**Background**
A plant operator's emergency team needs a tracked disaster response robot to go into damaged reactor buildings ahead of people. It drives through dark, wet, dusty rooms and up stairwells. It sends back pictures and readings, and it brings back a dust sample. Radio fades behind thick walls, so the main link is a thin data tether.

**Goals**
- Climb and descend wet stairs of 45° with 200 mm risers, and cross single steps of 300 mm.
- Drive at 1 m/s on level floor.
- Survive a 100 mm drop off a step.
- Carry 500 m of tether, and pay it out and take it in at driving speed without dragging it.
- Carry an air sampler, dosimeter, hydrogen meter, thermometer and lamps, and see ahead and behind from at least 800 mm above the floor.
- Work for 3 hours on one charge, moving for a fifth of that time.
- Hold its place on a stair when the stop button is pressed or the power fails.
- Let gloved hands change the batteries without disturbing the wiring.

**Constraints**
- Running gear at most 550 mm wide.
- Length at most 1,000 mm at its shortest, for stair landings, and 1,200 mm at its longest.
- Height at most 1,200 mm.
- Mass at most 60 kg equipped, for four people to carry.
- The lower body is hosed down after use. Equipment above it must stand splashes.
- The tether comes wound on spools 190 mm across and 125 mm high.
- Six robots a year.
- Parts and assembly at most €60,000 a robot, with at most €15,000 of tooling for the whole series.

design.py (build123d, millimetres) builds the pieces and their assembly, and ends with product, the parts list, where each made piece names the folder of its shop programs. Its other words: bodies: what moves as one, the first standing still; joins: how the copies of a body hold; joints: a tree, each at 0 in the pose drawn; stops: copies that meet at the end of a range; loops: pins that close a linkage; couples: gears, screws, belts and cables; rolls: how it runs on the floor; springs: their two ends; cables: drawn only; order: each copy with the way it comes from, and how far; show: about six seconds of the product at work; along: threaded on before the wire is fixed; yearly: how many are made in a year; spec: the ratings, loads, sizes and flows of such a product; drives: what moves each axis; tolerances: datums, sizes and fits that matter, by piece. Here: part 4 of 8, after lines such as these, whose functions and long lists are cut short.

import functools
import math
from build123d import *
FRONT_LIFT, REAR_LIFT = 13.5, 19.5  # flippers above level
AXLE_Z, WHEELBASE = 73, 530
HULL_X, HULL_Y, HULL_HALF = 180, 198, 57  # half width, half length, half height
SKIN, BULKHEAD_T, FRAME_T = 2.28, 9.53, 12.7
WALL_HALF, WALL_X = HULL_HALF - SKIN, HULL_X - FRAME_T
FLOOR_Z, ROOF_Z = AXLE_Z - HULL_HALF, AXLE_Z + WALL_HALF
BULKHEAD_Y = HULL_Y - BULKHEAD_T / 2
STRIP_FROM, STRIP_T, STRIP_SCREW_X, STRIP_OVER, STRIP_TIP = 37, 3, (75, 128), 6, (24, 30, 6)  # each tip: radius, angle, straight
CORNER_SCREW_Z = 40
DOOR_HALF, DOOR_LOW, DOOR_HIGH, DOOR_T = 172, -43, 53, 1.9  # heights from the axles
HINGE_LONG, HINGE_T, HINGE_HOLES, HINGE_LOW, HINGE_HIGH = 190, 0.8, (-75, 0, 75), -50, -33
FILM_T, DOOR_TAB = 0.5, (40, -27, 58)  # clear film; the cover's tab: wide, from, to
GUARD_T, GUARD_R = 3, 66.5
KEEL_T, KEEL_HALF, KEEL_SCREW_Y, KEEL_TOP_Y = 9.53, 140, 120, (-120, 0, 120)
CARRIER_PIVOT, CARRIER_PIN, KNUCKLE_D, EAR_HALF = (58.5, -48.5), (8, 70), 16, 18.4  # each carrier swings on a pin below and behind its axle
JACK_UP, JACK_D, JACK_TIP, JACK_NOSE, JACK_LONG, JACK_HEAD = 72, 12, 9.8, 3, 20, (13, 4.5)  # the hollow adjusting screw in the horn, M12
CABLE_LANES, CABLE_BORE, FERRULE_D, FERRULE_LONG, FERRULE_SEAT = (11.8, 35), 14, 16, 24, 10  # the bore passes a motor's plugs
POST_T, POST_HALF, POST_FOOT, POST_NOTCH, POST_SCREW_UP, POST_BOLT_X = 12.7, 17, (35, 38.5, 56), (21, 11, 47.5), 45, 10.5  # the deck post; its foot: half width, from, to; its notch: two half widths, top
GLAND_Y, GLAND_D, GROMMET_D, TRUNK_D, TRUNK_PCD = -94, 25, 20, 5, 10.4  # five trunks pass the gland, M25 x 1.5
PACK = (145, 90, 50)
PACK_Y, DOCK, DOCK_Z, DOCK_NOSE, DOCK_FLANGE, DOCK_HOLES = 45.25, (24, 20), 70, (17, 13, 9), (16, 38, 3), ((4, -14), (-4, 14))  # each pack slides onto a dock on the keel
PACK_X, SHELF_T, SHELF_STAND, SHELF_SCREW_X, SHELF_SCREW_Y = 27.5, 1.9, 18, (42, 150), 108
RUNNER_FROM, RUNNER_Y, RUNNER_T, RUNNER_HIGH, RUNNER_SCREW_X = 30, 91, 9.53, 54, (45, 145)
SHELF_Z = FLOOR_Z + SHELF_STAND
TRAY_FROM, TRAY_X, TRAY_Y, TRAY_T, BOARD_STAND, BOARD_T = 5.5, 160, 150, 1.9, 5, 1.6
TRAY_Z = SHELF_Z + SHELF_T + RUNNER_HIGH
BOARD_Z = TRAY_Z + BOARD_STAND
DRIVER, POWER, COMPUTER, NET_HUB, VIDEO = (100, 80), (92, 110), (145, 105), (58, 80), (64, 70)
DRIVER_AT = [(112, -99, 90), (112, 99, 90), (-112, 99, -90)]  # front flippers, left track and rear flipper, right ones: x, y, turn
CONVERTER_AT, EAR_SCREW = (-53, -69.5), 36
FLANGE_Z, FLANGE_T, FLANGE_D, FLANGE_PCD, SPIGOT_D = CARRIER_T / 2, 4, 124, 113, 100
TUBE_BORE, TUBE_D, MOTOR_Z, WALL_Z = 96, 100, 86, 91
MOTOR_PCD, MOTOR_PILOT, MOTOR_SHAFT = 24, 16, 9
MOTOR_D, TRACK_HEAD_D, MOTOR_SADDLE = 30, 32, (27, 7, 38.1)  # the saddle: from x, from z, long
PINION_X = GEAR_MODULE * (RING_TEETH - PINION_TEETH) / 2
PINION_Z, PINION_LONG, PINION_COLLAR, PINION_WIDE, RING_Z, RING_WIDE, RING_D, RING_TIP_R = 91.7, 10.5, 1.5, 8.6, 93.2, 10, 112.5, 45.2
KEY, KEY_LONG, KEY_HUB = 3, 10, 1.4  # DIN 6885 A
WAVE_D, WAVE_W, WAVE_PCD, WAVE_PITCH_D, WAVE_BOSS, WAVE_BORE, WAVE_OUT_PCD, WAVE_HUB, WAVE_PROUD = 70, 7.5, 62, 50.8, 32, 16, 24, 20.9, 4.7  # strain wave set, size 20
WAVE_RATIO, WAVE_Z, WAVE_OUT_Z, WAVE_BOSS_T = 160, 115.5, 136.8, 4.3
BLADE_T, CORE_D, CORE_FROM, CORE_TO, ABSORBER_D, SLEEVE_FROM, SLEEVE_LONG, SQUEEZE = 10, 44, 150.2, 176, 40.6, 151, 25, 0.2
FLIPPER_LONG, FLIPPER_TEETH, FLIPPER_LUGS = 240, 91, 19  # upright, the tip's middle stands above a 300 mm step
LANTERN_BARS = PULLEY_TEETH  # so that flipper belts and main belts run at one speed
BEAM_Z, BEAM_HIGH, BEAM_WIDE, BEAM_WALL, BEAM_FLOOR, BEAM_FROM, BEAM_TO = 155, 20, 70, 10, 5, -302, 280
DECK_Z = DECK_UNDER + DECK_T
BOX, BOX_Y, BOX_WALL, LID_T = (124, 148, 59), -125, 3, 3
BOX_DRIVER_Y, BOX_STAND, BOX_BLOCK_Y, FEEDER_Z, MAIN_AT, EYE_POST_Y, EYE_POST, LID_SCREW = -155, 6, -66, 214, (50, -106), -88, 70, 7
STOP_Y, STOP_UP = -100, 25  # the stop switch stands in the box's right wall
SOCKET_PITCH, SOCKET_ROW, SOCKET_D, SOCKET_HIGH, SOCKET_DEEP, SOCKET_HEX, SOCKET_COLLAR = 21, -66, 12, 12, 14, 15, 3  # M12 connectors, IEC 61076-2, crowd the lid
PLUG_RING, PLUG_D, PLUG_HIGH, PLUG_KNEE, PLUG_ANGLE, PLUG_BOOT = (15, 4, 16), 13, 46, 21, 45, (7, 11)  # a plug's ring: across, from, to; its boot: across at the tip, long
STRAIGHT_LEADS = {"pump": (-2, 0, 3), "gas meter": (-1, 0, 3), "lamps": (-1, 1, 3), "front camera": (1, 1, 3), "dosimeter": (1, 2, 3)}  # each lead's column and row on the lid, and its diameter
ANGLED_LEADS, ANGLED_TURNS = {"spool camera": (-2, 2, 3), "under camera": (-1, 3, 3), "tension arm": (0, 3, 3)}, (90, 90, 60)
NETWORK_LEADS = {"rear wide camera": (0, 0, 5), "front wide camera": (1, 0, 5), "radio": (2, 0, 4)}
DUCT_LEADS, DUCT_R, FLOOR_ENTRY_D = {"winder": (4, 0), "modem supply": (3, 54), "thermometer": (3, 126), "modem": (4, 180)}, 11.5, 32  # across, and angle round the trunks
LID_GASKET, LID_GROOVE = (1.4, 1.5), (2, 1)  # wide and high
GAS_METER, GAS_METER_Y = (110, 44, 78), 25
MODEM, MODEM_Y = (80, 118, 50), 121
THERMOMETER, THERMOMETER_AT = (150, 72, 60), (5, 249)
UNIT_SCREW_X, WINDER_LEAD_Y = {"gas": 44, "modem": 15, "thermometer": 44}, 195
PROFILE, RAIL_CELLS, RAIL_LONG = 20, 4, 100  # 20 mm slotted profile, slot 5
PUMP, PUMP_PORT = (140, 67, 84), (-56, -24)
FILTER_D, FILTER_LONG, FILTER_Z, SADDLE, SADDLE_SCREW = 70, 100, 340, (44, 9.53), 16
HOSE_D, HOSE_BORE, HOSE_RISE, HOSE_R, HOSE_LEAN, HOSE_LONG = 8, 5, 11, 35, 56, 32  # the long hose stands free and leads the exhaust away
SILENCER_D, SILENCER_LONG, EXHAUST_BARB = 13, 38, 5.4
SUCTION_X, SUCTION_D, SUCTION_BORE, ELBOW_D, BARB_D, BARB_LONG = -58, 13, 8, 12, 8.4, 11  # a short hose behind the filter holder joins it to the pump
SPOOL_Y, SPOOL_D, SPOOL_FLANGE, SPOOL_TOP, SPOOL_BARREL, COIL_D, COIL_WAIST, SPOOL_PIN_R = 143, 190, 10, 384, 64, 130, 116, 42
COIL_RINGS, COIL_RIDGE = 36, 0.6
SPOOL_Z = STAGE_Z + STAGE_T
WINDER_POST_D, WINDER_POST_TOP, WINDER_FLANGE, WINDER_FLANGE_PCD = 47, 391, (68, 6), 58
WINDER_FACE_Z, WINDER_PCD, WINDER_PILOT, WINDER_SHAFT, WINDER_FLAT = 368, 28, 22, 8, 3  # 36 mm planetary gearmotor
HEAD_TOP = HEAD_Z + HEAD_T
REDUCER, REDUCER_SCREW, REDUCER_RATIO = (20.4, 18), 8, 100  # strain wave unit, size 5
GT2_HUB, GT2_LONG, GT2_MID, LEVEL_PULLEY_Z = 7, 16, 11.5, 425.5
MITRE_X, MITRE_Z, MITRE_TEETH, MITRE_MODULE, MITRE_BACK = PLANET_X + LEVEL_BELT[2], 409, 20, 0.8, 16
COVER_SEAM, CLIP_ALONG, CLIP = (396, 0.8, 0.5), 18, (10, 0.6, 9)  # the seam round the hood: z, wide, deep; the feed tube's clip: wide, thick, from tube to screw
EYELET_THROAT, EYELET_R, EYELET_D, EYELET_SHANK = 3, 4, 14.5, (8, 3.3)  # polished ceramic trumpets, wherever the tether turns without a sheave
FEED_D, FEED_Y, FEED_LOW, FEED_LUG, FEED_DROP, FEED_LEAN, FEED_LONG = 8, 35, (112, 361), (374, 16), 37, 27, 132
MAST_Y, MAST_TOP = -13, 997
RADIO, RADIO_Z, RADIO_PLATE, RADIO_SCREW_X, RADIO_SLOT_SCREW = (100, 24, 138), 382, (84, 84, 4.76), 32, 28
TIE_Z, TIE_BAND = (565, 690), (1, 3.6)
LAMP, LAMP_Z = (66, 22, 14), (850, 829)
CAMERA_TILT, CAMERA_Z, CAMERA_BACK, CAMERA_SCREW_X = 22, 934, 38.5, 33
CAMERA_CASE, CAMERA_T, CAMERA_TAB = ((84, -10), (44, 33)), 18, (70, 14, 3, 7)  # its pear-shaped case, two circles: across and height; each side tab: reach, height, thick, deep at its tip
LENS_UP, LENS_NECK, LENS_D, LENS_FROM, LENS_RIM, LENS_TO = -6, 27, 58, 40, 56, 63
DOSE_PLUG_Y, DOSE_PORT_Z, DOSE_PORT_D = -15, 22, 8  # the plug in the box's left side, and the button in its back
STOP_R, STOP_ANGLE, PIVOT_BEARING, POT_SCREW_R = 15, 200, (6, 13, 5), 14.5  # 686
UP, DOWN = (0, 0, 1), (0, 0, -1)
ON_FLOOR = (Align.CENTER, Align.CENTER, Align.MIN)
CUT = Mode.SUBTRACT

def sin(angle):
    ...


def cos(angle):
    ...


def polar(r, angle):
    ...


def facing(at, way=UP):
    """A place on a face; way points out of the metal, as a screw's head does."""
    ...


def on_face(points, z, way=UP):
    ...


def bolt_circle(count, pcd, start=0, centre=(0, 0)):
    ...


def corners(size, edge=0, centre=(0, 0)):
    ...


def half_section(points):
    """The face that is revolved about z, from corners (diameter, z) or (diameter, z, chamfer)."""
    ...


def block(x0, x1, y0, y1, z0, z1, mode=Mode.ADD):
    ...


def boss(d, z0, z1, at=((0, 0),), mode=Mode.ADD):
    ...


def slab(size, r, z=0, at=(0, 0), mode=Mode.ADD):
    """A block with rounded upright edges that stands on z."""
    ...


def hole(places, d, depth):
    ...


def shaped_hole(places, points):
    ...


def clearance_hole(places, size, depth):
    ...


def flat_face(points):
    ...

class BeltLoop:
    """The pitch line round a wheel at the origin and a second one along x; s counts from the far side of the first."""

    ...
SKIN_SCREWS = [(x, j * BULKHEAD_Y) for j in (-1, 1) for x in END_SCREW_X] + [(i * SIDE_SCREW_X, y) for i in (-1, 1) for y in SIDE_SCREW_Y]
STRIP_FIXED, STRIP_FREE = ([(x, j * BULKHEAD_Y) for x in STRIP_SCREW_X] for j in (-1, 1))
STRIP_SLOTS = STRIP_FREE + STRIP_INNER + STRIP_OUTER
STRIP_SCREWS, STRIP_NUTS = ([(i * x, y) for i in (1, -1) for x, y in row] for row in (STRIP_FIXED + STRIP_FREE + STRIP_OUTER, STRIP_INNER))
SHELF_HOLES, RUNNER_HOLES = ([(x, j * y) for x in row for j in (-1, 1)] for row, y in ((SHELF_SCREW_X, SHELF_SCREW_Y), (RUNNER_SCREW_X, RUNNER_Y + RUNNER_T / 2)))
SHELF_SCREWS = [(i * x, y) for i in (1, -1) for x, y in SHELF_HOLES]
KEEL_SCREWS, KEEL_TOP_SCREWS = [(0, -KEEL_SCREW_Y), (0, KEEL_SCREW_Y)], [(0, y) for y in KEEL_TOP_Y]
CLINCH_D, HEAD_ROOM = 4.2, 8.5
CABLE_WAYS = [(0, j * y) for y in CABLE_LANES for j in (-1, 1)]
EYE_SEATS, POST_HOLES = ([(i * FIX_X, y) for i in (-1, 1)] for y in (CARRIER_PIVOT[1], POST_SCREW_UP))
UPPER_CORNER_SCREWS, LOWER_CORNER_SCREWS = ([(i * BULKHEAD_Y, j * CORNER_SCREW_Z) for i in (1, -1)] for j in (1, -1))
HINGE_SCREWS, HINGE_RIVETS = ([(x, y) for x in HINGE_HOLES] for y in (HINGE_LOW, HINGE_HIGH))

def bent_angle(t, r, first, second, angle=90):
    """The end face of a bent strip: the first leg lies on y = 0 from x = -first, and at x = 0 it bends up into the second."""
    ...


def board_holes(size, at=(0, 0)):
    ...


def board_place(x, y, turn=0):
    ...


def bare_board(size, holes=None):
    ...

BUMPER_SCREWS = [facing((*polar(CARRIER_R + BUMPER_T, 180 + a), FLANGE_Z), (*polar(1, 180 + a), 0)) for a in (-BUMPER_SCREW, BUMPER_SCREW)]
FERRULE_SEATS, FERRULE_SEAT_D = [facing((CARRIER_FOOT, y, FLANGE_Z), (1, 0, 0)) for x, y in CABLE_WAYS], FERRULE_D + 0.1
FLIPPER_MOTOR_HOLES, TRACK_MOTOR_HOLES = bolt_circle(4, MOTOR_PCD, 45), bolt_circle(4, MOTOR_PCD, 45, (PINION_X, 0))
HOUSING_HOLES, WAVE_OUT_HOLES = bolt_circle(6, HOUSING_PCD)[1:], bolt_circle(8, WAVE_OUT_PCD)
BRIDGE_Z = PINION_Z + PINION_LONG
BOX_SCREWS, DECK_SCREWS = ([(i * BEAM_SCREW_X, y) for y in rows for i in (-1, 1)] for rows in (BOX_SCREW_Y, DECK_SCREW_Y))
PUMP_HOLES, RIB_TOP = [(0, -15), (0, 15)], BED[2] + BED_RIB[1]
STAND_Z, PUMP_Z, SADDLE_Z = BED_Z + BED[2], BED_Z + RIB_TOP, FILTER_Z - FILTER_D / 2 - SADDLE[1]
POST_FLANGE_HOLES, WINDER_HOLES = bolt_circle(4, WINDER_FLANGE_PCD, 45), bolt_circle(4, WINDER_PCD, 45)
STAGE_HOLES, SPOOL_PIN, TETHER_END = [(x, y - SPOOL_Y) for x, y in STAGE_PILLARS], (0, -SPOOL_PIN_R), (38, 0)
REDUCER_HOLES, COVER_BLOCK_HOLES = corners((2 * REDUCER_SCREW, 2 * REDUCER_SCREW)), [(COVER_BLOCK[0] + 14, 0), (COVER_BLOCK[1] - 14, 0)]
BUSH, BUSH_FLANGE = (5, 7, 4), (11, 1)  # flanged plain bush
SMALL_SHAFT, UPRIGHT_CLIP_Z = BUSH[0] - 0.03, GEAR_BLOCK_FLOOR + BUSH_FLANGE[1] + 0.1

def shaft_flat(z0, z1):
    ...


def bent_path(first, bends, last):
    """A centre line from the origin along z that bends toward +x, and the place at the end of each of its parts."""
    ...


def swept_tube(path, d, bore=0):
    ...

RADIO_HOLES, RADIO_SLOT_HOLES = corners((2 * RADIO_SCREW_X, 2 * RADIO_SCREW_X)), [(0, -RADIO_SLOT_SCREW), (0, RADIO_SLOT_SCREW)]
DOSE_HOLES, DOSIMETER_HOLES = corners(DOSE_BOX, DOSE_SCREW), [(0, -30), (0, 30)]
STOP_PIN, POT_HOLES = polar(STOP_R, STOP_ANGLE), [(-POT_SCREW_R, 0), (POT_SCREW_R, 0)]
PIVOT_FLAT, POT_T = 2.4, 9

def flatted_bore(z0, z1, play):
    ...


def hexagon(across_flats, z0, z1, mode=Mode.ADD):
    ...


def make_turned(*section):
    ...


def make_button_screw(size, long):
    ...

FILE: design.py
@functools.cache
def make_slot_nut():  # slot 5, M4; z = 0 bears under the lips, x runs along the slot
    with BuildPart() as nut:
        half = [(2.4, 0.8), (2.4, 0), (4, 0), (4, -2.4), (2.7, -3.7)]
        extrude(Plane.YZ.offset(-4) * flat_face(half + [(-y, z) for y, z in half[::-1]]), 11.5, dir=(1, 0, 0))
        boss(4, -4, 1, mode=CUT)
    return nut.part


@functools.cache
def make_circlip(groove, t, lug, back):  # DIN 471
    with BuildPart() as ring:
        with BuildSketch():
            with Locations((0, 0.2 * back)):
                Circle(groove / 2 + 0.8 * back)
            Rectangle(3 * lug, groove / 2 + lug, align=(Align.CENTER, Align.MAX))
            Circle(groove / 2 + lug, mode=Mode.INTERSECT)
            Circle(groove / 2, mode=CUT)
            Rectangle(0.9 * lug, groove, align=(Align.CENTER, Align.MAX), mode=CUT)
            with Locations(*[(i * lug, -(groove + 0.7 * lug) / 2) for i in (-1, 1)]):
                Circle(1, mode=CUT)
        extrude(amount=t)
    return ring.part


@functools.cache
def make_e_clip():  # DIN 6799, size 4
    with BuildPart() as clip:
        boss(9, 0, 0.7)
        boss(4, 0, 0.7, mode=CUT)
        block(0, 5, -1.67, 1.67, 0, 0.7, CUT)
    return clip.part


def inner_ring_d(size):
    return round(size[0] + 0.32 * (size[1] - size[0]), 1)


def make_inner_ring(size):
    return make_turned((size[0], 0, 0.2), (inner_ring_d(size), 0), (inner_ring_d(size), size[2]), (size[0], size[2], 0.2))


def make_outer_ring(size):  # with the shields, which stand back from the faces
    bore, d, wide = size
    shield, lip = inner_ring_d(size) + 0.1, d + bore - inner_ring_d(size)
    return make_turned((shield, 0.3), (lip, 0.3), (lip, 0), (d, 0, 0.2), (d, wide, 0.2), (lip, wide), (lip, wide - 0.3), (shield, wide - 0.3))


def make_lip_seal(size):
    bore, d, wide = size
    return make_turned((bore, 0.5), (bore + 2, 0.5), (bore + 4, wide - 1.5), (d - 3, wide - 1.5), (d - 3, 0), (d, 0), (d, wide), (bore + 2, wide), (bore, 1.5))


@functools.cache
def make_o_ring(size):
    with BuildPart() as ring:
        Torus(sum(size) / 2, size[1] / 2)
    return ring.part


@functools.cache
def make_blind_standoff():
    return make_turned((0, 0), (CLINCH_D, 0), (CLINCH_D, SHELF_STAND), (3, SHELF_STAND), (3, SHELF_STAND - UNIT_THREAD), (0, SHELF_STAND - UNIT_THREAD))


NUT_SHANK, NUT_THREAD = 1.4, 7.2


def make_blind_nut():  # self-clinching; z = 0 lies on the sheet
    return make_turned((3, -NUT_SHANK), (CLINCH_D, -NUT_SHANK), (CLINCH_D, 0), (6.35, 0), (6.35, 1.5), (4.2, 1.5), (4.2, 8, 0.6), (0, 8), (0, NUT_THREAD - NUT_SHANK), (3, NUT_THREAD - NUT_SHANK))


TIE_ROUND = ((-25, -18), (-9, -28), (9, -28), (16, -7), (10, -3), (-10, -3), (-20, -10))  # the mast and the leads beside it


@functools.cache
def make_cable_tie():  # its first loop is drawn tight on the mast, its second round the leads
    with BuildPart() as tie:
        with BuildSketch():
            Polygon(*TIE_ROUND, align=None)
            offset(amount=TIE_BAND[0])
            Polygon(*TIE_ROUND, align=None, mode=CUT)
            with Locations((0, MAST_Y)):
                RectangleRounded(PROFILE + 2 * TIE_BAND[0], PROFILE + 2 * TIE_BAND[0], TIE_BAND[0])
                Rectangle(PROFILE, PROFILE, mode=CUT)
        extrude(amount=TIE_BAND[1])
        block(-2.5, 2.5, MAST_Y + PROFILE / 2, MAST_Y + PROFILE / 2 + 4, -1, TIE_BAND[1] + 1)
    return tie.part


def make_flanged_bush():
    return make_turned((BUSH[0], 1 - BUSH[2] - 0.5), (BUSH[1], 1 - BUSH[2] - 0.5), (BUSH[1], 0), (BUSH_FLANGE[0], 0), BUSH_FLANGE, (BUSH[0], BUSH_FLANGE[1]))


def make_rivet(grip):
    return make_turned((0, -grip - 1.8), (3.4, -grip - 1.3), (5.25, -grip), (3, -grip), (3, 0), (5.25, 0), (3.4, 1.3), (0, 1.8))


@functools.cache
def make_piano_hinge():  # shut, its two leaves as one piece
    with BuildPart() as hinge:
        block(-HINGE_LONG / 2, HINGE_LONG / 2, HINGE_LOW - 4, HINGE_HIGH + 4, 0, HINGE_T)
        with Locations(*[Location((x, DOOR_LOW, 1.7), (0, 90, 0)) for x in range(-90, 91, 10)]):
            Cylinder(1.7, 9.5)
        hole(on_face(HINGE_SCREWS + HINGE_RIVETS, HINGE_T), 3.2, HINGE_T)
    return hinge.part


TRUNKS = bolt_circle(5, TRUNK_PCD, 90)


def make_grommet(seat, bore, long):
    d = seat + 2 * SQUEEZE
    return make_turned((bore, -long), (d, -long, 0.5), (d, 0), (seat + 3, 0), (seat + 3, 1.5, 0.5), (bore, 1.5, 0.8))


def make_gland():
    with BuildPart() as gland:
        revolve(half_section([(0, -7), (GLAND_D, -7), (GLAND_D, 9), (27, 9), (27, 23, 3), (0, 23)]), Axis.Z)
        hexagon(27, 0, 4)
        hole(on_face(TRUNKS, 23), TRUNK_D, 30)
    return gland.part


# ======== Bought drives
SHAFT_COLLAR, MOTOR_THREAD = 12, 7
TRACK_STACK = ((TRACK_HEAD_D, 38), (MOTOR_D, 90), (MOTOR_D, 28), (MOTOR_D, 10))  # across and long: gearhead, motor, brake, encoder
FLIPPER_STACK = ((MOTOR_D, 24), (MOTOR_D, 42), (MOTOR_D, 18))  # gearhead, motor, brake with the leads' outlet
PINION_SEAT, WAVE_SEAT = (PINION_Z, BRIDGE_Z), (WAVE_Z - WAVE_W - WAVE_PROUD, WAVE_Z)


@functools.cache
def make_gearmotor(stack):
    top = MOTOR_Z
    with BuildPart() as case:
        for d, long in stack:
            revolve(half_section([(0, top - long), (d, top - long, 0.5), (d, top, 0.5), (0, top)]), Axis.Z)
            top -= long
        boss(MOTOR_PILOT - 0.02, MOTOR_Z, MOTOR_Z + 2)
        boss(SHAFT_COLLAR + 0.1, MOTOR_Z - 12, MOTOR_Z + 2, mode=CUT)
        hole(on_face(FLIPPER_MOTOR_HOLES, MOTOR_Z), 3, MOTOR_THREAD)
    return case.part


def key_place(seat):
    return Plane(origin=(MOTOR_SHAFT / 2 - 1.8, 0, sum(seat) / 2 - 0.1), x_dir=UP, z_dir=(1, 0, 0)).location


@functools.cache
def make_key():
    with BuildPart() as key:
        with BuildSketch():
            SlotOverall(KEY_LONG, KEY)
        extrude(amount=KEY)
    return key.part


@functools.cache
def make_gearmotor_shaft(seat, journal=0):  # without a journal beyond its seat, its end is tapped
    end = seat[1] + journal - 0.2
    with BuildPart() as shaft:
        revolve(half_section([(0, MOTOR_Z - 11.9), (SHAFT_COLLAR, MOTOR_Z - 11.9), (SHAFT_COLLAR, seat[0]), (MOTOR_SHAFT - 0.01, seat[0]), (MOTOR_SHAFT - 0.01, end), (0, end)]), Axis.Z)
        add(key_place(seat) * make_key(), mode=CUT)
        if not journal:
            hole([facing((0, 0, end))], 3, MOTOR_THREAD)
    return shaft.part


@functools.cache
def make_circular_spline():
    with BuildPart() as ring:
        revolve(half_section([(WAVE_PITCH_D + 0.1, WAVE_Z - WAVE_W), (WAVE_D, WAVE_Z - WAVE_W, 0.5), (WAVE_D, WAVE_Z, 0.5), (WAVE_PITCH_D + 0.1, WAVE_Z)]), Axis.Z)
        hole(on_face(bolt_circle(12, WAVE_PCD), WAVE_Z), 3.5, WAVE_W)
    return ring.part


@functools.cache
def make_flexspline():
    d, floor = WAVE_PITCH_D - 0.4, WAVE_OUT_Z - WAVE_BOSS_T
    with BuildPart() as cup:
        revolve(half_section([(d - 1.8, WAVE_Z - WAVE_W), (d, WAVE_Z - WAVE_W), (d, WAVE_Z), (d - 0.6, WAVE_Z + 0.6), (d - 0.6, WAVE_OUT_Z - 0.3, 2), (WAVE_BOSS, WAVE_OUT_Z - 0.3), (WAVE_BOSS, WAVE_OUT_Z),
                              (WAVE_BORE, WAVE_OUT_Z), (WAVE_BORE, floor), (WAVE_BOSS, floor), (WAVE_BOSS, WAVE_OUT_Z - 0.9), (d - 1.8, WAVE_OUT_Z - 0.9, 1.7)]), Axis.Z)
        clearance_hole(on_face(WAVE_OUT_HOLES, WAVE_OUT_Z), 5, WAVE_BOSS_T)
    return cup.part


@functools.cache
def make_wave_generator():
    d, face = WAVE_PITCH_D - 2.5, WAVE_Z - WAVE_W + 0.3
    with BuildPart() as plug:
        revolve(half_section([(MOTOR_SHAFT, WAVE_SEAT[0]), (WAVE_HUB, WAVE_SEAT[0]), (WAVE_HUB, face), (d, face), (d, WAVE_Z, 0.5), (MOTOR_SHAFT, WAVE_Z)]), Axis.Z)
        block(0, MOTOR_SHAFT / 2 + KEY_HUB, -KEY / 2, KEY / 2, *WAVE_SEAT, CUT)
    return plug.part


WINDER_LONG, WINDER_SHAFT_LONG = 90, 20


def make_winder_motor():
    with BuildPart() as case:
        revolve(half_section([(0, -WINDER_LONG), (35.8, -WINDER_LONG, 1), (35.8, -33), (36, -33), (36, 0, 0.5), (WINDER_PILOT - 0.02, 0), (WINDER_PILOT - 0.02, 2.5), (WINDER_SHAFT + 0.1, 2.5), (WINDER_SHAFT + 0.1, -12), (0, -12)]), Axis.Z)
        hole(on_face(WINDER_HOLES, 0), 3, MOTOR_THREAD)
    return case.part


def make_winder_motor_shaft():
    with BuildPart() as shaft:
        boss(WINDER_SHAFT - 0.02, -11.9, WINDER_SHAFT_LONG)
        block(-5, 5, WINDER_FLAT, 5, 4, WINDER_SHAFT_LONG, CUT)
    return shaft.part


def make_small_reducer():
    with BuildPart() as case:
        slab((REDUCER[0], REDUCER[0], REDUCER[1]), 1.5)
        boss(8, -1.5, 0)
        hole([facing((0, 0, -1.5), DOWN)], 3.1, 10)
        hole([facing((0, 0, REDUCER[1]))], 5.1, 9.5)
        hole(on_face(REDUCER_HOLES, 0, DOWN), 2, 5)
    return case.part


REDUCER_OUT_Z = HEAD_TOP + 8.8


def make_reducer_output():
    long = LEVEL_PULLEY_Z + GT2_LONG - REDUCER_OUT_Z
    with BuildPart() as shaft:
        boss(SMALL_SHAFT, 0, long)
        shaft_flat(long - GT2_LONG, long)
    return shaft.part


GT2_PITCH, GT2_LAND, GT2_BACK, GT2_WIDE = 2, 0.254, 0.376, 6
GT2_TOOTH = [(0.6, -GT2_LAND), (0.22, -GT2_LAND - 0.7)]
PULLEY_SET_SCREW = GT2_HUB / 2


def gt2_r(teeth):
    return teeth * GT2_PITCH / (2 * math.pi)


def gt2_hub(teeth):
    return min(round(2 * gt2_r(teeth)) + 3, 18)


@functools.cache
def make_timing_pulley(teeth):  # a groove lies on +x
    tip, step = gt2_r(teeth) - GT2_LAND, 360 / teeth
    flange = 2 * tip + 3.6
    with BuildPart() as pulley:
        boss(gt2_hub(teeth), 0, GT2_HUB)
        boss(flange, GT2_HUB, GT2_HUB + 1)
        boss(flange, GT2_LONG - 1, GT2_LONG)
        groove = [(tip, -0.36), (tip - 0.75, -0.2), (tip - 0.75, 0.2), (tip, 0.36)]
        extrude(Plane.XY.offset(GT2_HUB + 1) * flat_face([polar(r, (k + share) * step) for k in range(teeth) for r, share in groove]), GT2_LONG - GT2_HUB - 2, dir=UP)
        boss(BUSH[0], 0, GT2_LONG, mode=CUT)
        hole([facing((gt2_hub(teeth) / 2, 0, PULLEY_SET_SCREW), (1, 0, 0))], 3, gt2_hub(teeth) / 2)
    return pulley.part


def make_timing_belt(drive):
    with BuildPart() as belt:
        extrude(Plane.XY.offset(GT2_MID - GT2_WIDE / 2) * BeltLoop(gt2_r(drive[0]), gt2_r(drive[1]), drive[2]).band(GT2_BACK, drive[3], GT2_TOOTH), GT2_WIDE, dir=UP)
    return belt.part


MITRE_HUB, MITRE_SET_SCREW = 12, MITRE_BACK - 3.3


@functools.cache
def make_mitre_gear():  # the apex of its cones lies at the origin, and a tooth on +x
    r, m = MITRE_TEETH * MITRE_MODULE / 2, MITRE_MODULE
    tip, root, step = (r + m * sin(45)) / (r - m * sin(45)), (r - 1.25 * m * sin(45)) / (r + 1.25 * m * sin(45)), 360 / MITRE_TEETH
    flank = [(root, 0.29), (1, 0.22), (tip, 0.09)]
    outline = [(slope, (k + share) * step) for k in range(MITRE_TEETH) for slope, share in [(s, -a) for s, a in flank] + flank[::-1]]
    with BuildPart() as gear:
        loft([Plane.XY.offset(z) * flat_face([polar(slope * z, a) for slope, a in outline]) for z in (5, 9)], ruled=True)
        revolve(half_section([(0, 6.5), (10, 6.5), (13, 5), (24, 5), (22, r - 3), (2 * r - 2.4, r + 1.2), (0, r + 1.2)]), Axis.Z, mode=Mode.INTERSECT)
        boss(MITRE_HUB, 8.5, MITRE_BACK)
        boss(BUSH[0], 0, MITRE_BACK, mode=CUT)
        hole([facing((MITRE_HUB / 2, 0, MITRE_SET_SCREW), (1, 0, 0))], 3, MITRE_HUB / 2)
    return gear.part


# ======== Bought units
UNIT_THREAD = 8


def screwed_unit(size, r, holes, screw):
    """A case with tapped holes in its underside."""
    slab(size, r)
    fillet(edges().group_by(Axis.Z)[-1], r / 2)
    hole(on_face(holes, 0, DOWN), screw, UNIT_THREAD)


def unit_holes(unit):
    return [(i * UNIT_SCREW_X[unit], 0) for i in (-1, 1)]


@functools.cache
def make_battery_pack():  # its contacts lie sunk in a socket in its inner end
    (wide, high, deep), middle = DOCK_NOSE, DOCK_Z - SHELF_Z - SHELF_T
    with BuildPart() as pack:
        slab(PACK, 6)
        fillet(pack.edges().group_by(Axis.Z)[-1], 3)
        block(-PACK[0] / 2, deep - PACK[0] / 2, -wide / 2 - 0.3, wide / 2 + 0.3, middle - high / 2 - 0.3, middle + high / 2 + 0.3, CUT)
    return pack.part


DOCK_LONG = PACK_X - KEEL_T / 2 - 0.5


@functools.cache
def make_pack_dock():  # z = 0 lies on the keel; its tapered nose floats by 1 and finds the pack's socket
    with BuildPart() as dock:
        slab(DOCK_FLANGE, 2)
        slab((*DOCK, DOCK_LONG), 2)
        slab(DOCK_NOSE, 2, DOCK_LONG)
        chamfer(dock.edges().group_by(Axis.Z)[-1], 1.5)
        for x in (-4, 4):
            block(x - 0.6, x + 0.6, -3.5, 3.5, DOCK_LONG + 1, DOCK_LONG + DOCK_NOSE[2], CUT)
        clearance_hole(on_face(DOCK_HOLES, DOCK_FLANGE[2]), 3, DOCK_FLANGE[2])
    return dock.part


PULL_TAB = (30, 55, 22)  # wide, on the pack, upright


@functools.cache
def make_pull_tab():  # its free end is folded up behind the side cover
    wide, stuck, free = PULL_TAB
    with BuildPart() as tab:
        extrude(Plane.XZ.offset(-wide / 2) * bent_angle(FILM_T, 2, stuck, free), wide, dir=(0, -1, 0))
        hole([facing((2 + FILM_T, 0, 2 + free / 2), (1, 0, 0))], 17, FILM_T)
    return tab.part


@functools.cache
def make_module(size, *parts):  # a bought board; parts are (x, y, long, wide, high)
    with BuildPart() as module:
        add(bare_board(size))
        for x, y, *part in parts:
            slab(part, 0.5, BOARD_T, (x, y))
    return module.part


HEADER = 5  # low wire-to-board headers
COMPUTER_PARTS = ((-15, 18, 38, 38, 11), (-15, -25, 30, 30, 11), (-52, 0, 30, 44, 7), (20, -46, 14, 6, HEADER), (66, -30, 6, 12, HEADER), (48, -46, 12, 6, HEADER), (66, 8, 6, 10, HEADER))
NET_HUB_PARTS = ((0, 33, 38, 6, HEADER), (0, -8, 20, 20, 2.5), (24, -20, 6, 10, HEADER))
VIDEO_PARTS = ((-14, 22, 14, 6, HEADER), (0, -6, 24, 24, 7), (14, 28, 10, 6, HEADER), (27, -6, 6, 16, HEADER))
CONVERTER_CASE, TERMINALS, EAR_T = (62, 16, 7), (62, 16, 20), 2


@functools.cache
def make_eared_unit(size, ways=0):  # terminal block or converter, with a screw ear at each end
    with BuildPart() as unit:
        slab((2 * EAR_SCREW + 8, size[1], EAR_T), 2)
        slab(size, 1)
        clearance_hole(on_face([(-EAR_SCREW, 0), (EAR_SCREW, 0)], EAR_T), 3, EAR_T)
        for k in range(ways):
            hole(on_face([(size[0] * ((k + 0.5) / ways - 0.5), y) for y in (-5, 5)], size[2]), 3, 3)
    return unit.part

BOX_DRIVER_HOLES, BOX_BLOCK_HOLES = board_holes(DRIVER, (0, BOX_DRIVER_Y - BOX_Y)), [(i * EAR_SCREW, BOX_BLOCK_Y - BOX_Y) for i in (-1, 1)]
LID_HOLES, BOX_BOSS_Z, STOP_D, MAIN_D = corners(BOX, LID_SCREW), BOX_WALL + BOX_STAND, 16, 12
LID_LEADS = STRAIGHT_LEADS | ANGLED_LEADS | NETWORK_LEADS
LID_SOCKETS = {name: (column * SOCKET_PITCH, SOCKET_ROW - row * SOCKET_PITCH - BOX_Y) for name, (column, row, d) in LID_LEADS.items()}
STOP_SEAT = facing((-BOX[0] / 2, STOP_Y - BOX_Y, STOP_UP), (-1, 0, 0))


def rim_strip(wide, high, z=0, mode=Mode.ADD):
    """A strip along the middle of the deck box's rim."""
    with BuildSketch(Plane.XY.offset(z), mode=Mode.PRIVATE) as strip:
        for out, how in ((wide / 2, Mode.ADD), (-wide / 2, CUT)):
            RectangleRounded(BOX[0] - BOX_WALL + 2 * out, BOX[1] - BOX_WALL + 2 * out, 4.5 + out, mode=how)
    extrude(strip.sketch, high, dir=UP, mode=mode)


def make_deck_box():  # a clear enclosure, drilled
    with BuildPart() as box:
        slab(BOX, 6)
        slab((BOX[0] - 2 * BOX_WALL, BOX[1] - 2 * BOX_WALL, BOX[2]), 3, BOX_WALL, mode=CUT)
        boss(9, BOX[2] - 14, BOX[2], LID_HOLES)
        boss(8, 0, BOX_BOSS_Z, BOX_DRIVER_HOLES + BOX_BLOCK_HOLES)
        hole(on_face(LID_HOLES, BOX[2]) + on_face(BOX_DRIVER_HOLES + BOX_BLOCK_HOLES, BOX_BOSS_Z), 3, UNIT_THREAD)
        clearance_hole(on_face([(x, y - BOX_Y) for x, y in BOX_SCREWS], BOX_WALL), 4, BOX_WALL)
        hole([facing((0, GLAND_Y - BOX_Y, BOX_WALL))], FLOOR_ENTRY_D, BOX_WALL)
        hole([STOP_SEAT], STOP_D + 0.2, BOX_WALL)
        rim_strip(*LID_GROOVE, BOX[2] - LID_GROOVE[1], CUT)
    return box.part


def make_lid_gasket():
    with BuildPart() as gasket:
        rim_strip(*LID_GASKET)
    return gasket.part


def make_floor_entry():  # each lead pierces a membrane that seals on it and grips it
    with BuildPart() as plate:
        boss(FLOOR_ENTRY_D + 2 * SQUEEZE, -BOX_WALL, 0)
        boss(FLOOR_ENTRY_D + 4, 0, 2)
        hole(on_face(TRUNKS, 2), TRUNK_D, BOX_WALL + 2)
        for d, angle in DUCT_LEADS.values():
            hole([facing((*polar(DUCT_R, angle), 2))], d, BOX_WALL + 2)
    return plate.part


def make_deck_box_lid():
    with BuildPart() as lid:
        slab((*BOX[:2], LID_T), 6)
        chamfer(lid.edges().group_by(Axis.Z)[-1], 1)
        clearance_hole(on_face(LID_HOLES, LID_T), 3, LID_T)
        clearance_hole([facing((0, EYE_POST_Y - BOX_Y, LID_T))], 4, LID_T)
        hole(on_face(LID_SOCKETS.values(), LID_T), SOCKET_D + 0.2, LID_T)
        hole([facing((MAIN_AT[0], MAIN_AT[1] - BOX_Y, LID_T))], MAIN_D + 0.2, LID_T)
    return lid.part


SOCKET_THREAD, PLUG_NOSE = 9, 8  # the thread under its collar, and its bore


@functools.cache
def make_panel_socket():  # z = 0 lies on the lid; its pins and the plug's nose are left out
    with BuildPart() as socket:
        boss(SOCKET_D - 3, -SOCKET_DEEP, 0)
        boss(SOCKET_D, -SOCKET_THREAD, SOCKET_HIGH)
        hexagon(SOCKET_HEX, 0, SOCKET_COLLAR)
        boss(PLUG_NOSE, SOCKET_COLLAR, SOCKET_HIGH, mode=CUT)
    return socket.part


def plug_tip(angle):
    return Pos(0, 0, PLUG_KNEE) * Rot(0, angle, 0) * Pos(0, 0, PLUG_HIGH - PLUG_KNEE + angle / 9)


@functools.cache
def make_lead_plug(angle=0, d=PLUG_D, lead=3):  # moulded round its lead, with a fluted coupling ring and a ribbed boot; an angled one leans toward +x
    (ring, low, high), (tip, boot), end = PLUG_RING, PLUG_BOOT, plug_tip(angle)
    long = (end.position - Vector(0, 0, PLUG_KNEE)).length
    ribs = [(tip + (d - 2 - tip) * k / 3 - inset, -boot * k / 3 + rise) for k in (1, 2, 3) for inset, rise in ((1.2, 1.2), (1.2, 0), (0, 0))]
    with BuildPart() as plug:
        revolve(half_section([(SOCKET_D, low), (ring, low, 0.5), (ring, high, 0.5), (d, high), (d, PLUG_KNEE), (0, PLUG_KNEE), (0, SOCKET_HIGH), (SOCKET_D, SOCKET_HIGH)]), Axis.Z)
        boss(1.6, low, high, bolt_circle(12, ring + 0.6), CUT)
        if angle:
            with Locations((0, 0, PLUG_KNEE)):
                Sphere(d / 2 + 0.3)
        with Locations(end):
            add(Solid.revolve(half_section([(0, 0), (tip, 0), *ribs, (d, -boot - 1), (d, -long), (0, -long)]), 360, Axis.Z))
        boss(lead + 0.2, SOCKET_HIGH, PLUG_KNEE, mode=CUT)
        hole([end], lead + 0.2, long)
        if angle:
            with Locations((0, 0, PLUG_KNEE)):
                Sphere(lead, mode=CUT)
    return plug.part


STOP_DEEP, MAIN_DEEP, SWITCH_BOX, FEEDER = 22, 10, (22, 58, 16), (96, 22, 26)


def make_stop_switch():
    return make_turned((0, -STOP_DEEP), (14, -STOP_DEEP), (14, -10), (STOP_D, -10), (STOP_D, 0), (19, 0), (19, 4), (12, 4), (12, 8), (30, 8), (30, 18, 3), (0, 18))


def make_main_switch():  # one toggle wakes the electronics, the other arms the drives
    toggles = [(0, j * SWITCH_BOX[1] / 4) for j in (-1, 1)]
    with BuildPart() as switch:
        slab(SWITCH_BOX, 2)
        boss(MAIN_D, -MAIN_DEEP, 0)
        boss(9, SWITCH_BOX[2], SWITCH_BOX[2] + 4, toggles)
        with Locations(*[Location((x, y, SWITCH_BOX[2] + 3), (15, 0, 0)) for x, y in toggles]):
            Cone(1.5, 2, 13, align=ON_FLOOR)
    return switch.part


def make_power_feeder():
    with BuildPart() as feeder:
        slab(FEEDER, 3)
    return feeder.part


def make_gas_meter():
    with BuildPart() as meter:
        screwed_unit(GAS_METER, 5, unit_holes("gas"), 4)
        block(GAS_METER[0] / 2 - 1, GAS_METER[0], -14, 14, 44, 64, CUT)
        hole([facing((GAS_METER[0] / 2, y, z), (1, 0, 0)) for y in (-8, 0, 8) for z in (16, 24)], 3, 2)
    return meter.part


def make_modem():
    with BuildPart() as modem:
        screwed_unit(MODEM, 3, unit_holes("modem"), 4)
        for i in (-1, 1):
            for y in range(-40, 41, 10):
                block(i * (MODEM[0] / 2 - 1), i * MODEM[0], y - 1.5, y + 1.5, 12, 38, CUT)
    return modem.part


def make_thermometer():
    with BuildPart() as meter:
        screwed_unit(THERMOMETER, 10, unit_holes("thermometer"), 4)
        block(THERMOMETER[0] / 2 - 1.5, THERMOMETER[0], -24, 24, 22, 42, CUT)  # the display
    return meter.part


PUMP_PORTS, SUCTION_Z = [PUMP_PORT, (SUCTION_X, 0)], (PUMP_Z + PUMP[2] + 0.5, FILTER_Z - ELBOW_D / 2 - 0.5)  # exhaust and inlet
PUMP_SEAMS, PUMP_PLUG, PUMP_COLLAR = (-44, 44), (10, 14, 56), (14, 5)  # the plug: across, long, height; the collar round the hose: across, high


def make_air_pump():
    with BuildPart() as pump:
        Box(*PUMP, align=ON_FLOOR)
        fillet(pump.edges(), 8)
        hole(on_face(PUMP_HOLES, 0, DOWN), 4, UNIT_THREAD)
        boss(PUMP_COLLAR[0], PUMP[2] - 8, PUMP[2] + PUMP_COLLAR[1], [PUMP_PORT])
        hole(on_face([PUMP_PORT], PUMP[2] + PUMP_COLLAR[1]), HOSE_D + 0.6, PUMP_COLLAR[1])
        for port, d, bore in zip(PUMP_PORTS, (EXHAUST_BARB, BARB_D), (4, 5)):
            boss(d, PUMP[2] - 4, PUMP[2] + BARB_LONG, [port])
            hole(on_face([port], PUMP[2] + BARB_LONG), bore, 20)
        hole([facing((-PUMP[0] / 2, 0, 38), (-1, 0, 0))], 14, 2)  # the charging socket's cap
        block(-58, -53, -PUMP[1] / 2, 1 - PUMP[1] / 2, 52, 70, CUT)  # the flow gauge's window
        block(PUMP[0] / 2 - 1, PUMP[0], -22, 22, 14, 66, CUT)
        with BuildSketch(*[Plane.YZ.offset(x) for x in PUMP_SEAMS]):
            with Locations((0, PUMP[2] / 2)):
                Rectangle(PUMP[1] + 1, PUMP[2] + 1)
                RectangleRounded(PUMP[1] - 1.2, PUMP[2] - 1.2, 7.4, mode=CUT)
        extrude(amount=0.6, both=True, mode=CUT)
        with Locations(facing((-PUMP[0] / 2, 0, PUMP_PLUG[2]), (-1, 0, 0))):
            Cylinder(PUMP_PLUG[0] / 2, PUMP_PLUG[1], align=ON_FLOOR)
    return pump.part


def make_filter_holder():  # z runs from the hose elbow to the open face
    d, end = FILTER_D, FILTER_LONG / 2
    with BuildPart() as holder:
        revolve(half_section([(0, SUCTION_X - 7), (ELBOW_D, SUCTION_X - 7, 1), (ELBOW_D, -end), (24, -end), (d - 6, 14 - end), (d - 6, 22 - end), (d, 22 - end), (d, 22), (d - 3, 22), (d - 3, 25), (d + 2, 25, 1),
                              (d + 2, 42, 1), (d - 8, 42), (d - 8, end, 1), (46, end), (46, end - 14), (5, end - 16), (5, SUCTION_X - 4), (0, SUCTION_X - 4)]), Axis.Z)
        mouth = facing((0, -ELBOW_D / 2 - BARB_LONG, SUCTION_X), (0, -1, 0))
        with Locations(mouth):
            Cylinder(BARB_D / 2, BARB_LONG + 3, align=(Align.CENTER, Align.CENTER, Align.MAX))
        hole([mouth], 4.5, BARB_LONG + ELBOW_D / 2)
        block(-8, 8, -d / 2, 4 - d / 2, -8, 8)
        boss(d + 1.2, -28, -21)  # the clamp band, and its lug
        block(-7, 7, d / 2 - 1, d / 2 + 6, -28, -21)
        block(-d / 2 - 3, 6 - d / 2, -18, 6, -5, 5)  # the toggle latch, and its pin
        boss(4, -7, 7, [(-d / 2 - 2, -14)])
        hole([facing((0, -d / 2, 0), (0, -1, 0))], 5, UNIT_THREAD)
    return holder.part


HOSE_PATH, HOSE_ENDS = bent_path(HOSE_RISE, [(HOSE_R, HOSE_LEAN)], HOSE_LONG)


def make_hose():
    return swept_tube(HOSE_PATH, HOSE_D, HOSE_BORE)


def make_silencer():  # z = 0 is the hose's end; the air leaves through its porous wall and the vent in its cap
    return make_turned((4, -BARB_LONG), (EXHAUST_BARB, -BARB_LONG), (EXHAUST_BARB, 0), (HOSE_D, 0), (SILENCER_D, 8), (SILENCER_D, SILENCER_LONG, 1.5), (4, SILENCER_LONG), (4, SILENCER_LONG - 3),
                       (HOSE_D, SILENCER_LONG - 3), (HOSE_D, 8), (4, 4))


SPOOL_HIGH, SPOOL_BORE = SPOOL_TOP - SPOOL_Z, WINDER_POST_D + 0.6


def make_spool():
    low, high = SPOOL_FLANGE, SPOOL_HIGH - SPOOL_FLANGE
    with BuildPart() as spool:
        revolve(half_section([(SPOOL_BORE, 0, 1), (SPOOL_D, 0, 1), (SPOOL_D, low, 1), (SPOOL_BARREL, low), (SPOOL_BARREL, high), (SPOOL_D, high, 1), (SPOOL_D, SPOOL_HIGH, 1), (SPOOL_BORE, SPOOL_HIGH, 1)]), Axis.Z)
        with BuildSketch(Plane.XY.offset(SPOOL_HIGH)):
            for r0, r1 in ((SPOOL_D / 2 - 28, SPOOL_D / 2 - 4), (SPOOL_BARREL / 2, SPOOL_D / 2 - 31)):
                Circle(r1)
                Circle(r0, mode=CUT)
            with PolarLocations(0, 6):
                Rectangle(SPOOL_D, 3, mode=CUT)
        extrude(amount=-6, mode=CUT)  # pockets between the ribs
        hole(on_face([SPOOL_PIN], 0, DOWN), 6.5, 8)
        hole(on_face([TETHER_END], 0, DOWN), 4, SPOOL_FLANGE)
    return spool.part


def make_tether_coil():
    high = SPOOL_HIGH - 2 * SPOOL_FLANGE
    waist = ThreePointArc((COIL_D / 2, high), (COIL_WAIST / 2, high / 2), (COIL_D / 2, 0))
    crests = [waist @ (k / COIL_RINGS) for k in range(COIL_RINGS + 1)]
    with BuildPart() as coil:
        with BuildSketch(Plane.XZ):
            with BuildLine():
                Polyline((COIL_D / 2, 0), (SPOOL_BARREL / 2, 0), (SPOOL_BARREL / 2, high), (COIL_D / 2, high))
                for above, below in zip(crests, crests[1:]):
                    SagittaArc(above, below, COIL_RIDGE)
            make_face()
        revolve(axis=Axis.Z)
    return coil.part


AERIAL_LEAN, AERIAL_LONG = 32, 105


def make_radio():  # z = 0 is its back
    with BuildPart() as radio:
        slab((RADIO[0], RADIO[2], RADIO[1]), 4)
        fillet(radio.edges().group_by(Axis.Z)[-1], 2)
        hole(on_face(RADIO_HOLES, 0, DOWN), 3, UNIT_THREAD)
        with Locations(facing((-RADIO[0] / 2, 28, RADIO[1] / 2), (-1, 0, 0))):
            Cylinder(5, 13, align=ON_FLOOR)
        with Locations(facing((-RADIO[0] / 2 - 8, 28, RADIO[1] / 2), (0, cos(AERIAL_LEAN), -sin(AERIAL_LEAN)))):
            Cone(4, 2.5, AERIAL_LONG, align=ON_FLOOR)
        face_screws = [(0, j * (RADIO[2] / 2 - 8)) for j in (-1, 1)]
        hole(on_face(face_screws, RADIO[1]), 7.5, 2)
        with Locations(*on_face(face_screws, RADIO[1] - 2)):
            add(make_button_screw(3, 6))
    return radio.part


EYE = (24, 24, 22)
EYE_THREADS = [facing((0, -EYE[1] / 2, 0), (0, -1, 0)), facing((0, 0, -EYE[2] / 2), DOWN)]


@functools.cache
def make_small_camera():  # it looks along z
    with BuildPart() as camera:
        slab(EYE, 3, -EYE[2] / 2)
        revolve(half_section([(0, 0), (16, 0), (16, 21, 1), (10, 21), (6, 19), (0, 19)]), Axis.Z)
        hole(EYE_THREADS, 4, 7)
    return camera.part


CAMERA_SEAT, CAMERA_HOLES = 12, [(-CAMERA_SCREW_X, 0), (CAMERA_SCREW_X, 0)]


@functools.cache
def make_wide_camera():  # it looks along z, and y is up
    reach, up, t, tip = CAMERA_TAB
    glass = LENS_D / 2 - 5
    with BuildPart() as camera:
        with BuildSketch():
            (wide, low), (narrow, high) = CAMERA_CASE
            lean = math.degrees(math.asin((wide - narrow) / 2 / (high - low)))
            for d, y in CAMERA_CASE:
                with Locations((0, y)):
                    Circle(d / 2)
            side = [(d / 2 * cos(lean), y + d / 2 * sin(lean)) for d, y in CAMERA_CASE]
            Polygon(*side, *[(-x, y) for x, y in side[::-1]], align=None)
        extrude(amount=CAMERA_T)
        fillet(camera.edges().group_by(Axis.Z)[-1], 3)
        with BuildSketch(Plane.XZ.offset(-up)):
            half = [(reach, 0), (reach, tip), (CAMERA_SCREW_X, CAMERA_T - 3)]
            Polygon(*half, *[(-x, z) for x, z in half[::-1]], align=None)
        extrude(amount=t / 2, both=True)
        with BuildSketch(Plane.XZ.offset(-LENS_UP)):
            with BuildLine():
                Polyline((0, LENS_TO), (0, CAMERA_T), (LENS_NECK / 2 + 4, CAMERA_T), (LENS_NECK / 2 + 4, CAMERA_T + 4), (LENS_NECK / 2, CAMERA_T + 5), (LENS_NECK / 2, LENS_FROM), (LENS_D / 2 - 6, LENS_FROM + 2),
                         (LENS_D / 2, LENS_FROM + 7), (LENS_D / 2, LENS_RIM - 1), (LENS_D / 2 - 1, LENS_RIM), (glass + 1, LENS_RIM), (glass, LENS_RIM - 1))
                TangentArc((0, LENS_TO), (glass, LENS_RIM - 1), tangent=(1, 0))
            make_face()
        revolve(axis=Axis((0, LENS_UP, 0), UP))
        hole(on_face(CAMERA_HOLES, CAMERA_T), 8, CAMERA_T - CAMERA_SEAT)
        clearance_hole(on_face(CAMERA_HOLES, CAMERA_SEAT), 4, CAMERA_SEAT)
    return camera.part


LAMP_SEAT = 11


@functools.cache
def make_lamp():
    with BuildPart() as lamp:
        slab(LAMP, 4)
        for x in (-24, -11, 11, 24):
            shaped_hole([facing((x, 0, LAMP[2]))], [(0, 0), (12, 0), (5, -4), (0, -3)])
        hole([facing((0, 0, LAMP[2]))], 8, LAMP[2] - LAMP_SEAT)
        clearance_hole([facing((0, 0, LAMP[2]))], 4, LAMP[2])
    return lamp.part


def make_dosimeter():  # its display faces +x
    with BuildPart() as meter:
        screwed_unit((24, 90, 38), 4, DOSIMETER_HOLES, 3)
        block(11, 13, 2, 34, 8, 24, CUT)
    return meter.part


PLUG_OUT, PLUG_DROP, PLUG_IN, DIAL_LAMP = 9, 16, 5, (10, 16, 12)


def make_box_plug():  # an elbow; x points down its lead
    with BuildPart() as plug:
        revolve(half_section([(0, -PLUG_IN), (DOSE_PORT_D, -PLUG_IN), (DOSE_PORT_D, 0), (12, 0), (12, PLUG_OUT + 5, 1), (0, PLUG_OUT + 5)]), Axis.Z)
        with Locations(facing((0, 0, PLUG_OUT), (1, 0, 0))):
            Cylinder(4, PLUG_DROP, align=ON_FLOOR)
    return plug.part


def make_box_button():  # its plunger switches the dosimeter on
    return make_turned((0, -14.5), (4, -14.5), (4, -5), (DOSE_PORT_D, -5), (DOSE_PORT_D, 0), (14, 0), (14, 2), (9, 2), (9, 6, 1), (0, 6))


def make_dial_lamp():  # lights the dosimeter's display for its camera
    with BuildPart() as lamp:
        slab(DIAL_LAMP, 2)
        boss(5, DIAL_LAMP[2], DIAL_LAMP[2] + 4)
    return lamp.part


POT_D, POT_HUB, POT_EAR = 22, 9, 3


def make_potentiometer():
    with BuildPart() as pot:
        boss(POT_D, 0, POT_T)
        with BuildSketch():
            SlotCenterToCenter(2 * POT_SCREW_R, 7)
        extrude(amount=POT_EAR)
        boss(POT_HUB + 0.1, 0, POT_T, mode=CUT)
        hole(on_face(POT_HOLES, POT_EAR), 3.2, POT_EAR)
    return pot.part


def make_potentiometer_rotor():
    with BuildPart() as rotor:
        boss(POT_HUB, 0.3, POT_T)
        flatted_bore(0, POT_T, 0.02)
    return rotor.part


EYELET_RING = EYELET_THROAT / 2 + EYELET_R


@functools.cache
def make_guide_eyelet():  # z = 0 is its throat and the seat of its flange; the tether can turn 115 degrees over the flange and 55 out of the shank
    (shank, long), rim = EYELET_SHANK, EYELET_D / 2
    low, high = (EYELET_RING - math.sqrt(EYELET_R ** 2 - long ** 2), -long), (rim, math.sqrt(EYELET_R ** 2 - (rim - EYELET_RING) ** 2))
    with BuildPart() as eyelet:
        with BuildSketch(Plane.XZ):
            with BuildLine():
                ThreePointArc(low, (EYELET_THROAT / 2, 0), high)
                Polyline(high, (rim, 0), (shank / 2, 0), (shank / 2, -long), low)
            make_face()
        revolve(axis=Axis.Z)
    return eyelet.part


def make_feed_clip():  # a P-clip, shut; its loop lies about z, and its two tabs on +x
    wide, t, reach = CLIP
    with BuildPart() as clip:
        boss(FEED_D + 2 * t, -wide / 2, wide / 2)
        block(0, reach + 4, FEED_D / 2 - t, FEED_D / 2 + t, -wide / 2, wide / 2)
        boss(FEED_D, -wide / 2, wide / 2, mode=CUT)
        hole([facing((reach, FEED_D / 2 + t, 0), (0, 1, 0))], 3.2, 2 * t)
    return clip.part


# ======== Where the copies stand
def seen_from(origin, x_dir, z_dir):
    return Plane(origin=origin, x_dir=x_dir, z_dir=z_dir).location


def within(frames, *places):
    return [frame * at for frame in frames for at in places]


def sunk(places, depth):
    return [at * Pos(0, 0, -depth) for at in places]


def lifted(frames, *heights):
    return within(frames, *[Pos(0, 0, z) for z in heights])


def turned(angle):
    return Rot(0, 0, angle)


FLIP = Rot(180, 0, 0)
CORNERS = {"front left": (1, -1), "front right": (-1, -1), "rear left": (1, 1), "rear right": (-1, 1)}  # side and end
AXLES = [seen_from((0, end * WHEELBASE / 2, AXLE_Z), (0, 0, side), (side, 0, 0)) for side, end in CORNERS.values()]
FLIPPER_TURNS = [-end * (90 - side * (FRONT_LIFT if end < 0 else REAR_LIFT)) for side, end in CORNERS.values()]
BAR_STEP = 360 / LANTERN_BARS
HUB_TURNS = [next(a for a in (0, 60, 120) if (turn - a) % BAR_STEP == BAR_STEP / 2) for turn in FLIPPER_TURNS]  # by whole screws, so that the lantern meshes with its belt
FLIPPERS, HUBS = ([axle * turned(a) for axle, a in zip(AXLES, turns)] for turns in (FLIPPER_TURNS, HUB_TURNS))
PINIONS = within(AXLES[2:], Pos(PINION_X, 0, 0))
TIPS = within(FLIPPERS, Pos(FLIPPER_LONG, 0, 0))
ENDS, SIDES = [turned(0), turned(180)], [turned(0), turned(180)]
BULKHEADS = within(ENDS, seen_from((0, -HULL_Y, AXLE_Z), (-1, 0, 0), (0, 1, 0)))
CARRIERS = within(ENDS, seen_from((-FLANGE_Z, -WHEELBASE / 2, AXLE_Z), (0, 1, 0), (1, 0, 0)))
FRAMES = within(SIDES, seen_from((WALL_X, 0, AXLE_Z), (0, 1, 0), (1, 0, 0)))
HULL_TOP, TRAY_TOP, BOARD_TOP = ROOF_Z + SKIN, TRAY_Z + TRAY_T, BOARD_Z + BOARD_T
BOX_DRIVER = Pos(0, BOX_DRIVER_Y, DECK_Z + BOX_BOSS_Z)
DRIVERS = [board_place(*at) for at in DRIVER_AT] + [BOX_DRIVER]
AT = {}

# Hull
AT["Bulkhead"], AT["Axle carrier"], AT["Nose bumper"], AT["Side frame"] = BULKHEADS, CARRIERS, CARRIERS, FRAMES
OUTSIDES = within(BULKHEADS, Rot(0, 180, 0))
AT["Deck post"], AT["Carrier eye"] = OUTSIDES, within(OUTSIDES, *[Pos(x, y) for x, y in EYE_SEATS])
AT["Carrier pin"] = within(CARRIERS, Pos(*CARRIER_PIVOT, FLANGE_Z - CARRIER_PIN[1] / 2))
AT["Adjusting screw"] = within(OUTSIDES, Pos(0, JACK_UP, POST_T))
AT["Carrier screw"], AT["Bonded seal"] = lifted(AT["Adjusting screw"], JACK_LONG), within(BULKHEADS, *on_face(EYE_SEATS + POST_HOLES, BULKHEAD_T))
AT["Carrier eye screw"], AT["Post screw"] = (within(BULKHEADS, *on_face(row, BULKHEAD_T + 1)) for row in (EYE_SEATS, POST_HOLES))
AT["Cable ferrule"] = within(CARRIERS, *sunk(FERRULE_SEATS, FERRULE_SEAT))
AT["Grommet"] = within(BULKHEADS, *on_face(CABLE_WAYS, BULKHEAD_T)) + on_face([(0, GLAND_Y)], BEAM_Z + BEAM_FLOOR)
AT["Bumper screw"] = within(CARRIERS, *BUMPER_SCREWS)
AT["Corner screw"] = within(FRAMES, *on_face(UPPER_CORNER_SCREWS, FRAME_T))
AT["Guard screw"] = within(FRAMES, *on_face(LOWER_CORNER_SCREWS, FRAME_T + GUARD_T))
AT["Pulley guard"] = [seen_from((side * (HULL_X + GUARD_T / 2) - end * GUARD_T / 2, end * BULKHEAD_Y, AXLE_Z - CORNER_SCREW_Z), (0, end, 0), (end, 0, 0)) for side in (1, -1) for end in (1, -1)]
AT["Floor screw"], AT["Roof screw"] = on_face(KEEL_SCREWS + SKIN_SCREWS, FLOOR_Z, DOWN), on_face(SKIN_SCREWS, HULL_TOP)
AT["Slide strip"] = within(SIDES, Pos(0, 0, FLOOR_Z - STRIP_T), Pos(0, 0, HULL_TOP + STRIP_T) * FLIP)
AT["Strip screw"], AT["Slide screw"] = within(AT["Slide strip"], *on_face(STRIP_FIXED, 0, DOWN)), within(AT["Slide strip"], *on_face(STRIP_SLOTS, STRIP_T, DOWN))
AT["Strip nut"] = on_face(STRIP_NUTS, FLOOR_Z + SKIN) + on_face(STRIP_NUTS, ROOF_Z, DOWN)
AT["Shelf standoff"], AT["Shelf screw"] = on_face(SHELF_SCREWS, FLOOR_Z), on_face(SHELF_SCREWS, SHELF_Z + SHELF_T)
AT["Battery shelf"] = lifted(SIDES, SHELF_Z)
AT["Tray runner"] = within(SIDES, *[seen_from((0, y, SHELF_Z + SHELF_T), (1, 0, 0), (0, -1, 0)) for y in (-RUNNER_Y, RUNNER_Y + RUNNER_T)])
AT["Runner screw"] = within(AT["Battery shelf"], *on_face(RUNNER_HOLES, 0, DOWN))
TRAYS = within(SIDES, Pos(0, 0, TRAY_TOP) * FLIP)
AT["Battery pack"] = within(SIDES, *[Pos(PACK_X + PACK[0] / 2, j * PACK_Y, SHELF_Z + SHELF_T) for j in (-1, 1)])
AT["Pack dock"] = within(SIDES, *[seen_from((KEEL_T / 2, j * PACK_Y, DOCK_Z), (0, 1, 0), (1, 0, 0)) for j in (-1, 1)])
AT["Dock screw"] = within(AT["Pack dock"], *on_face(DOCK_HOLES, DOCK_FLANGE[2]))
AT["Pull tab"] = within(AT["Battery pack"], Pos(PACK[0] / 2, 0, PACK[2]))
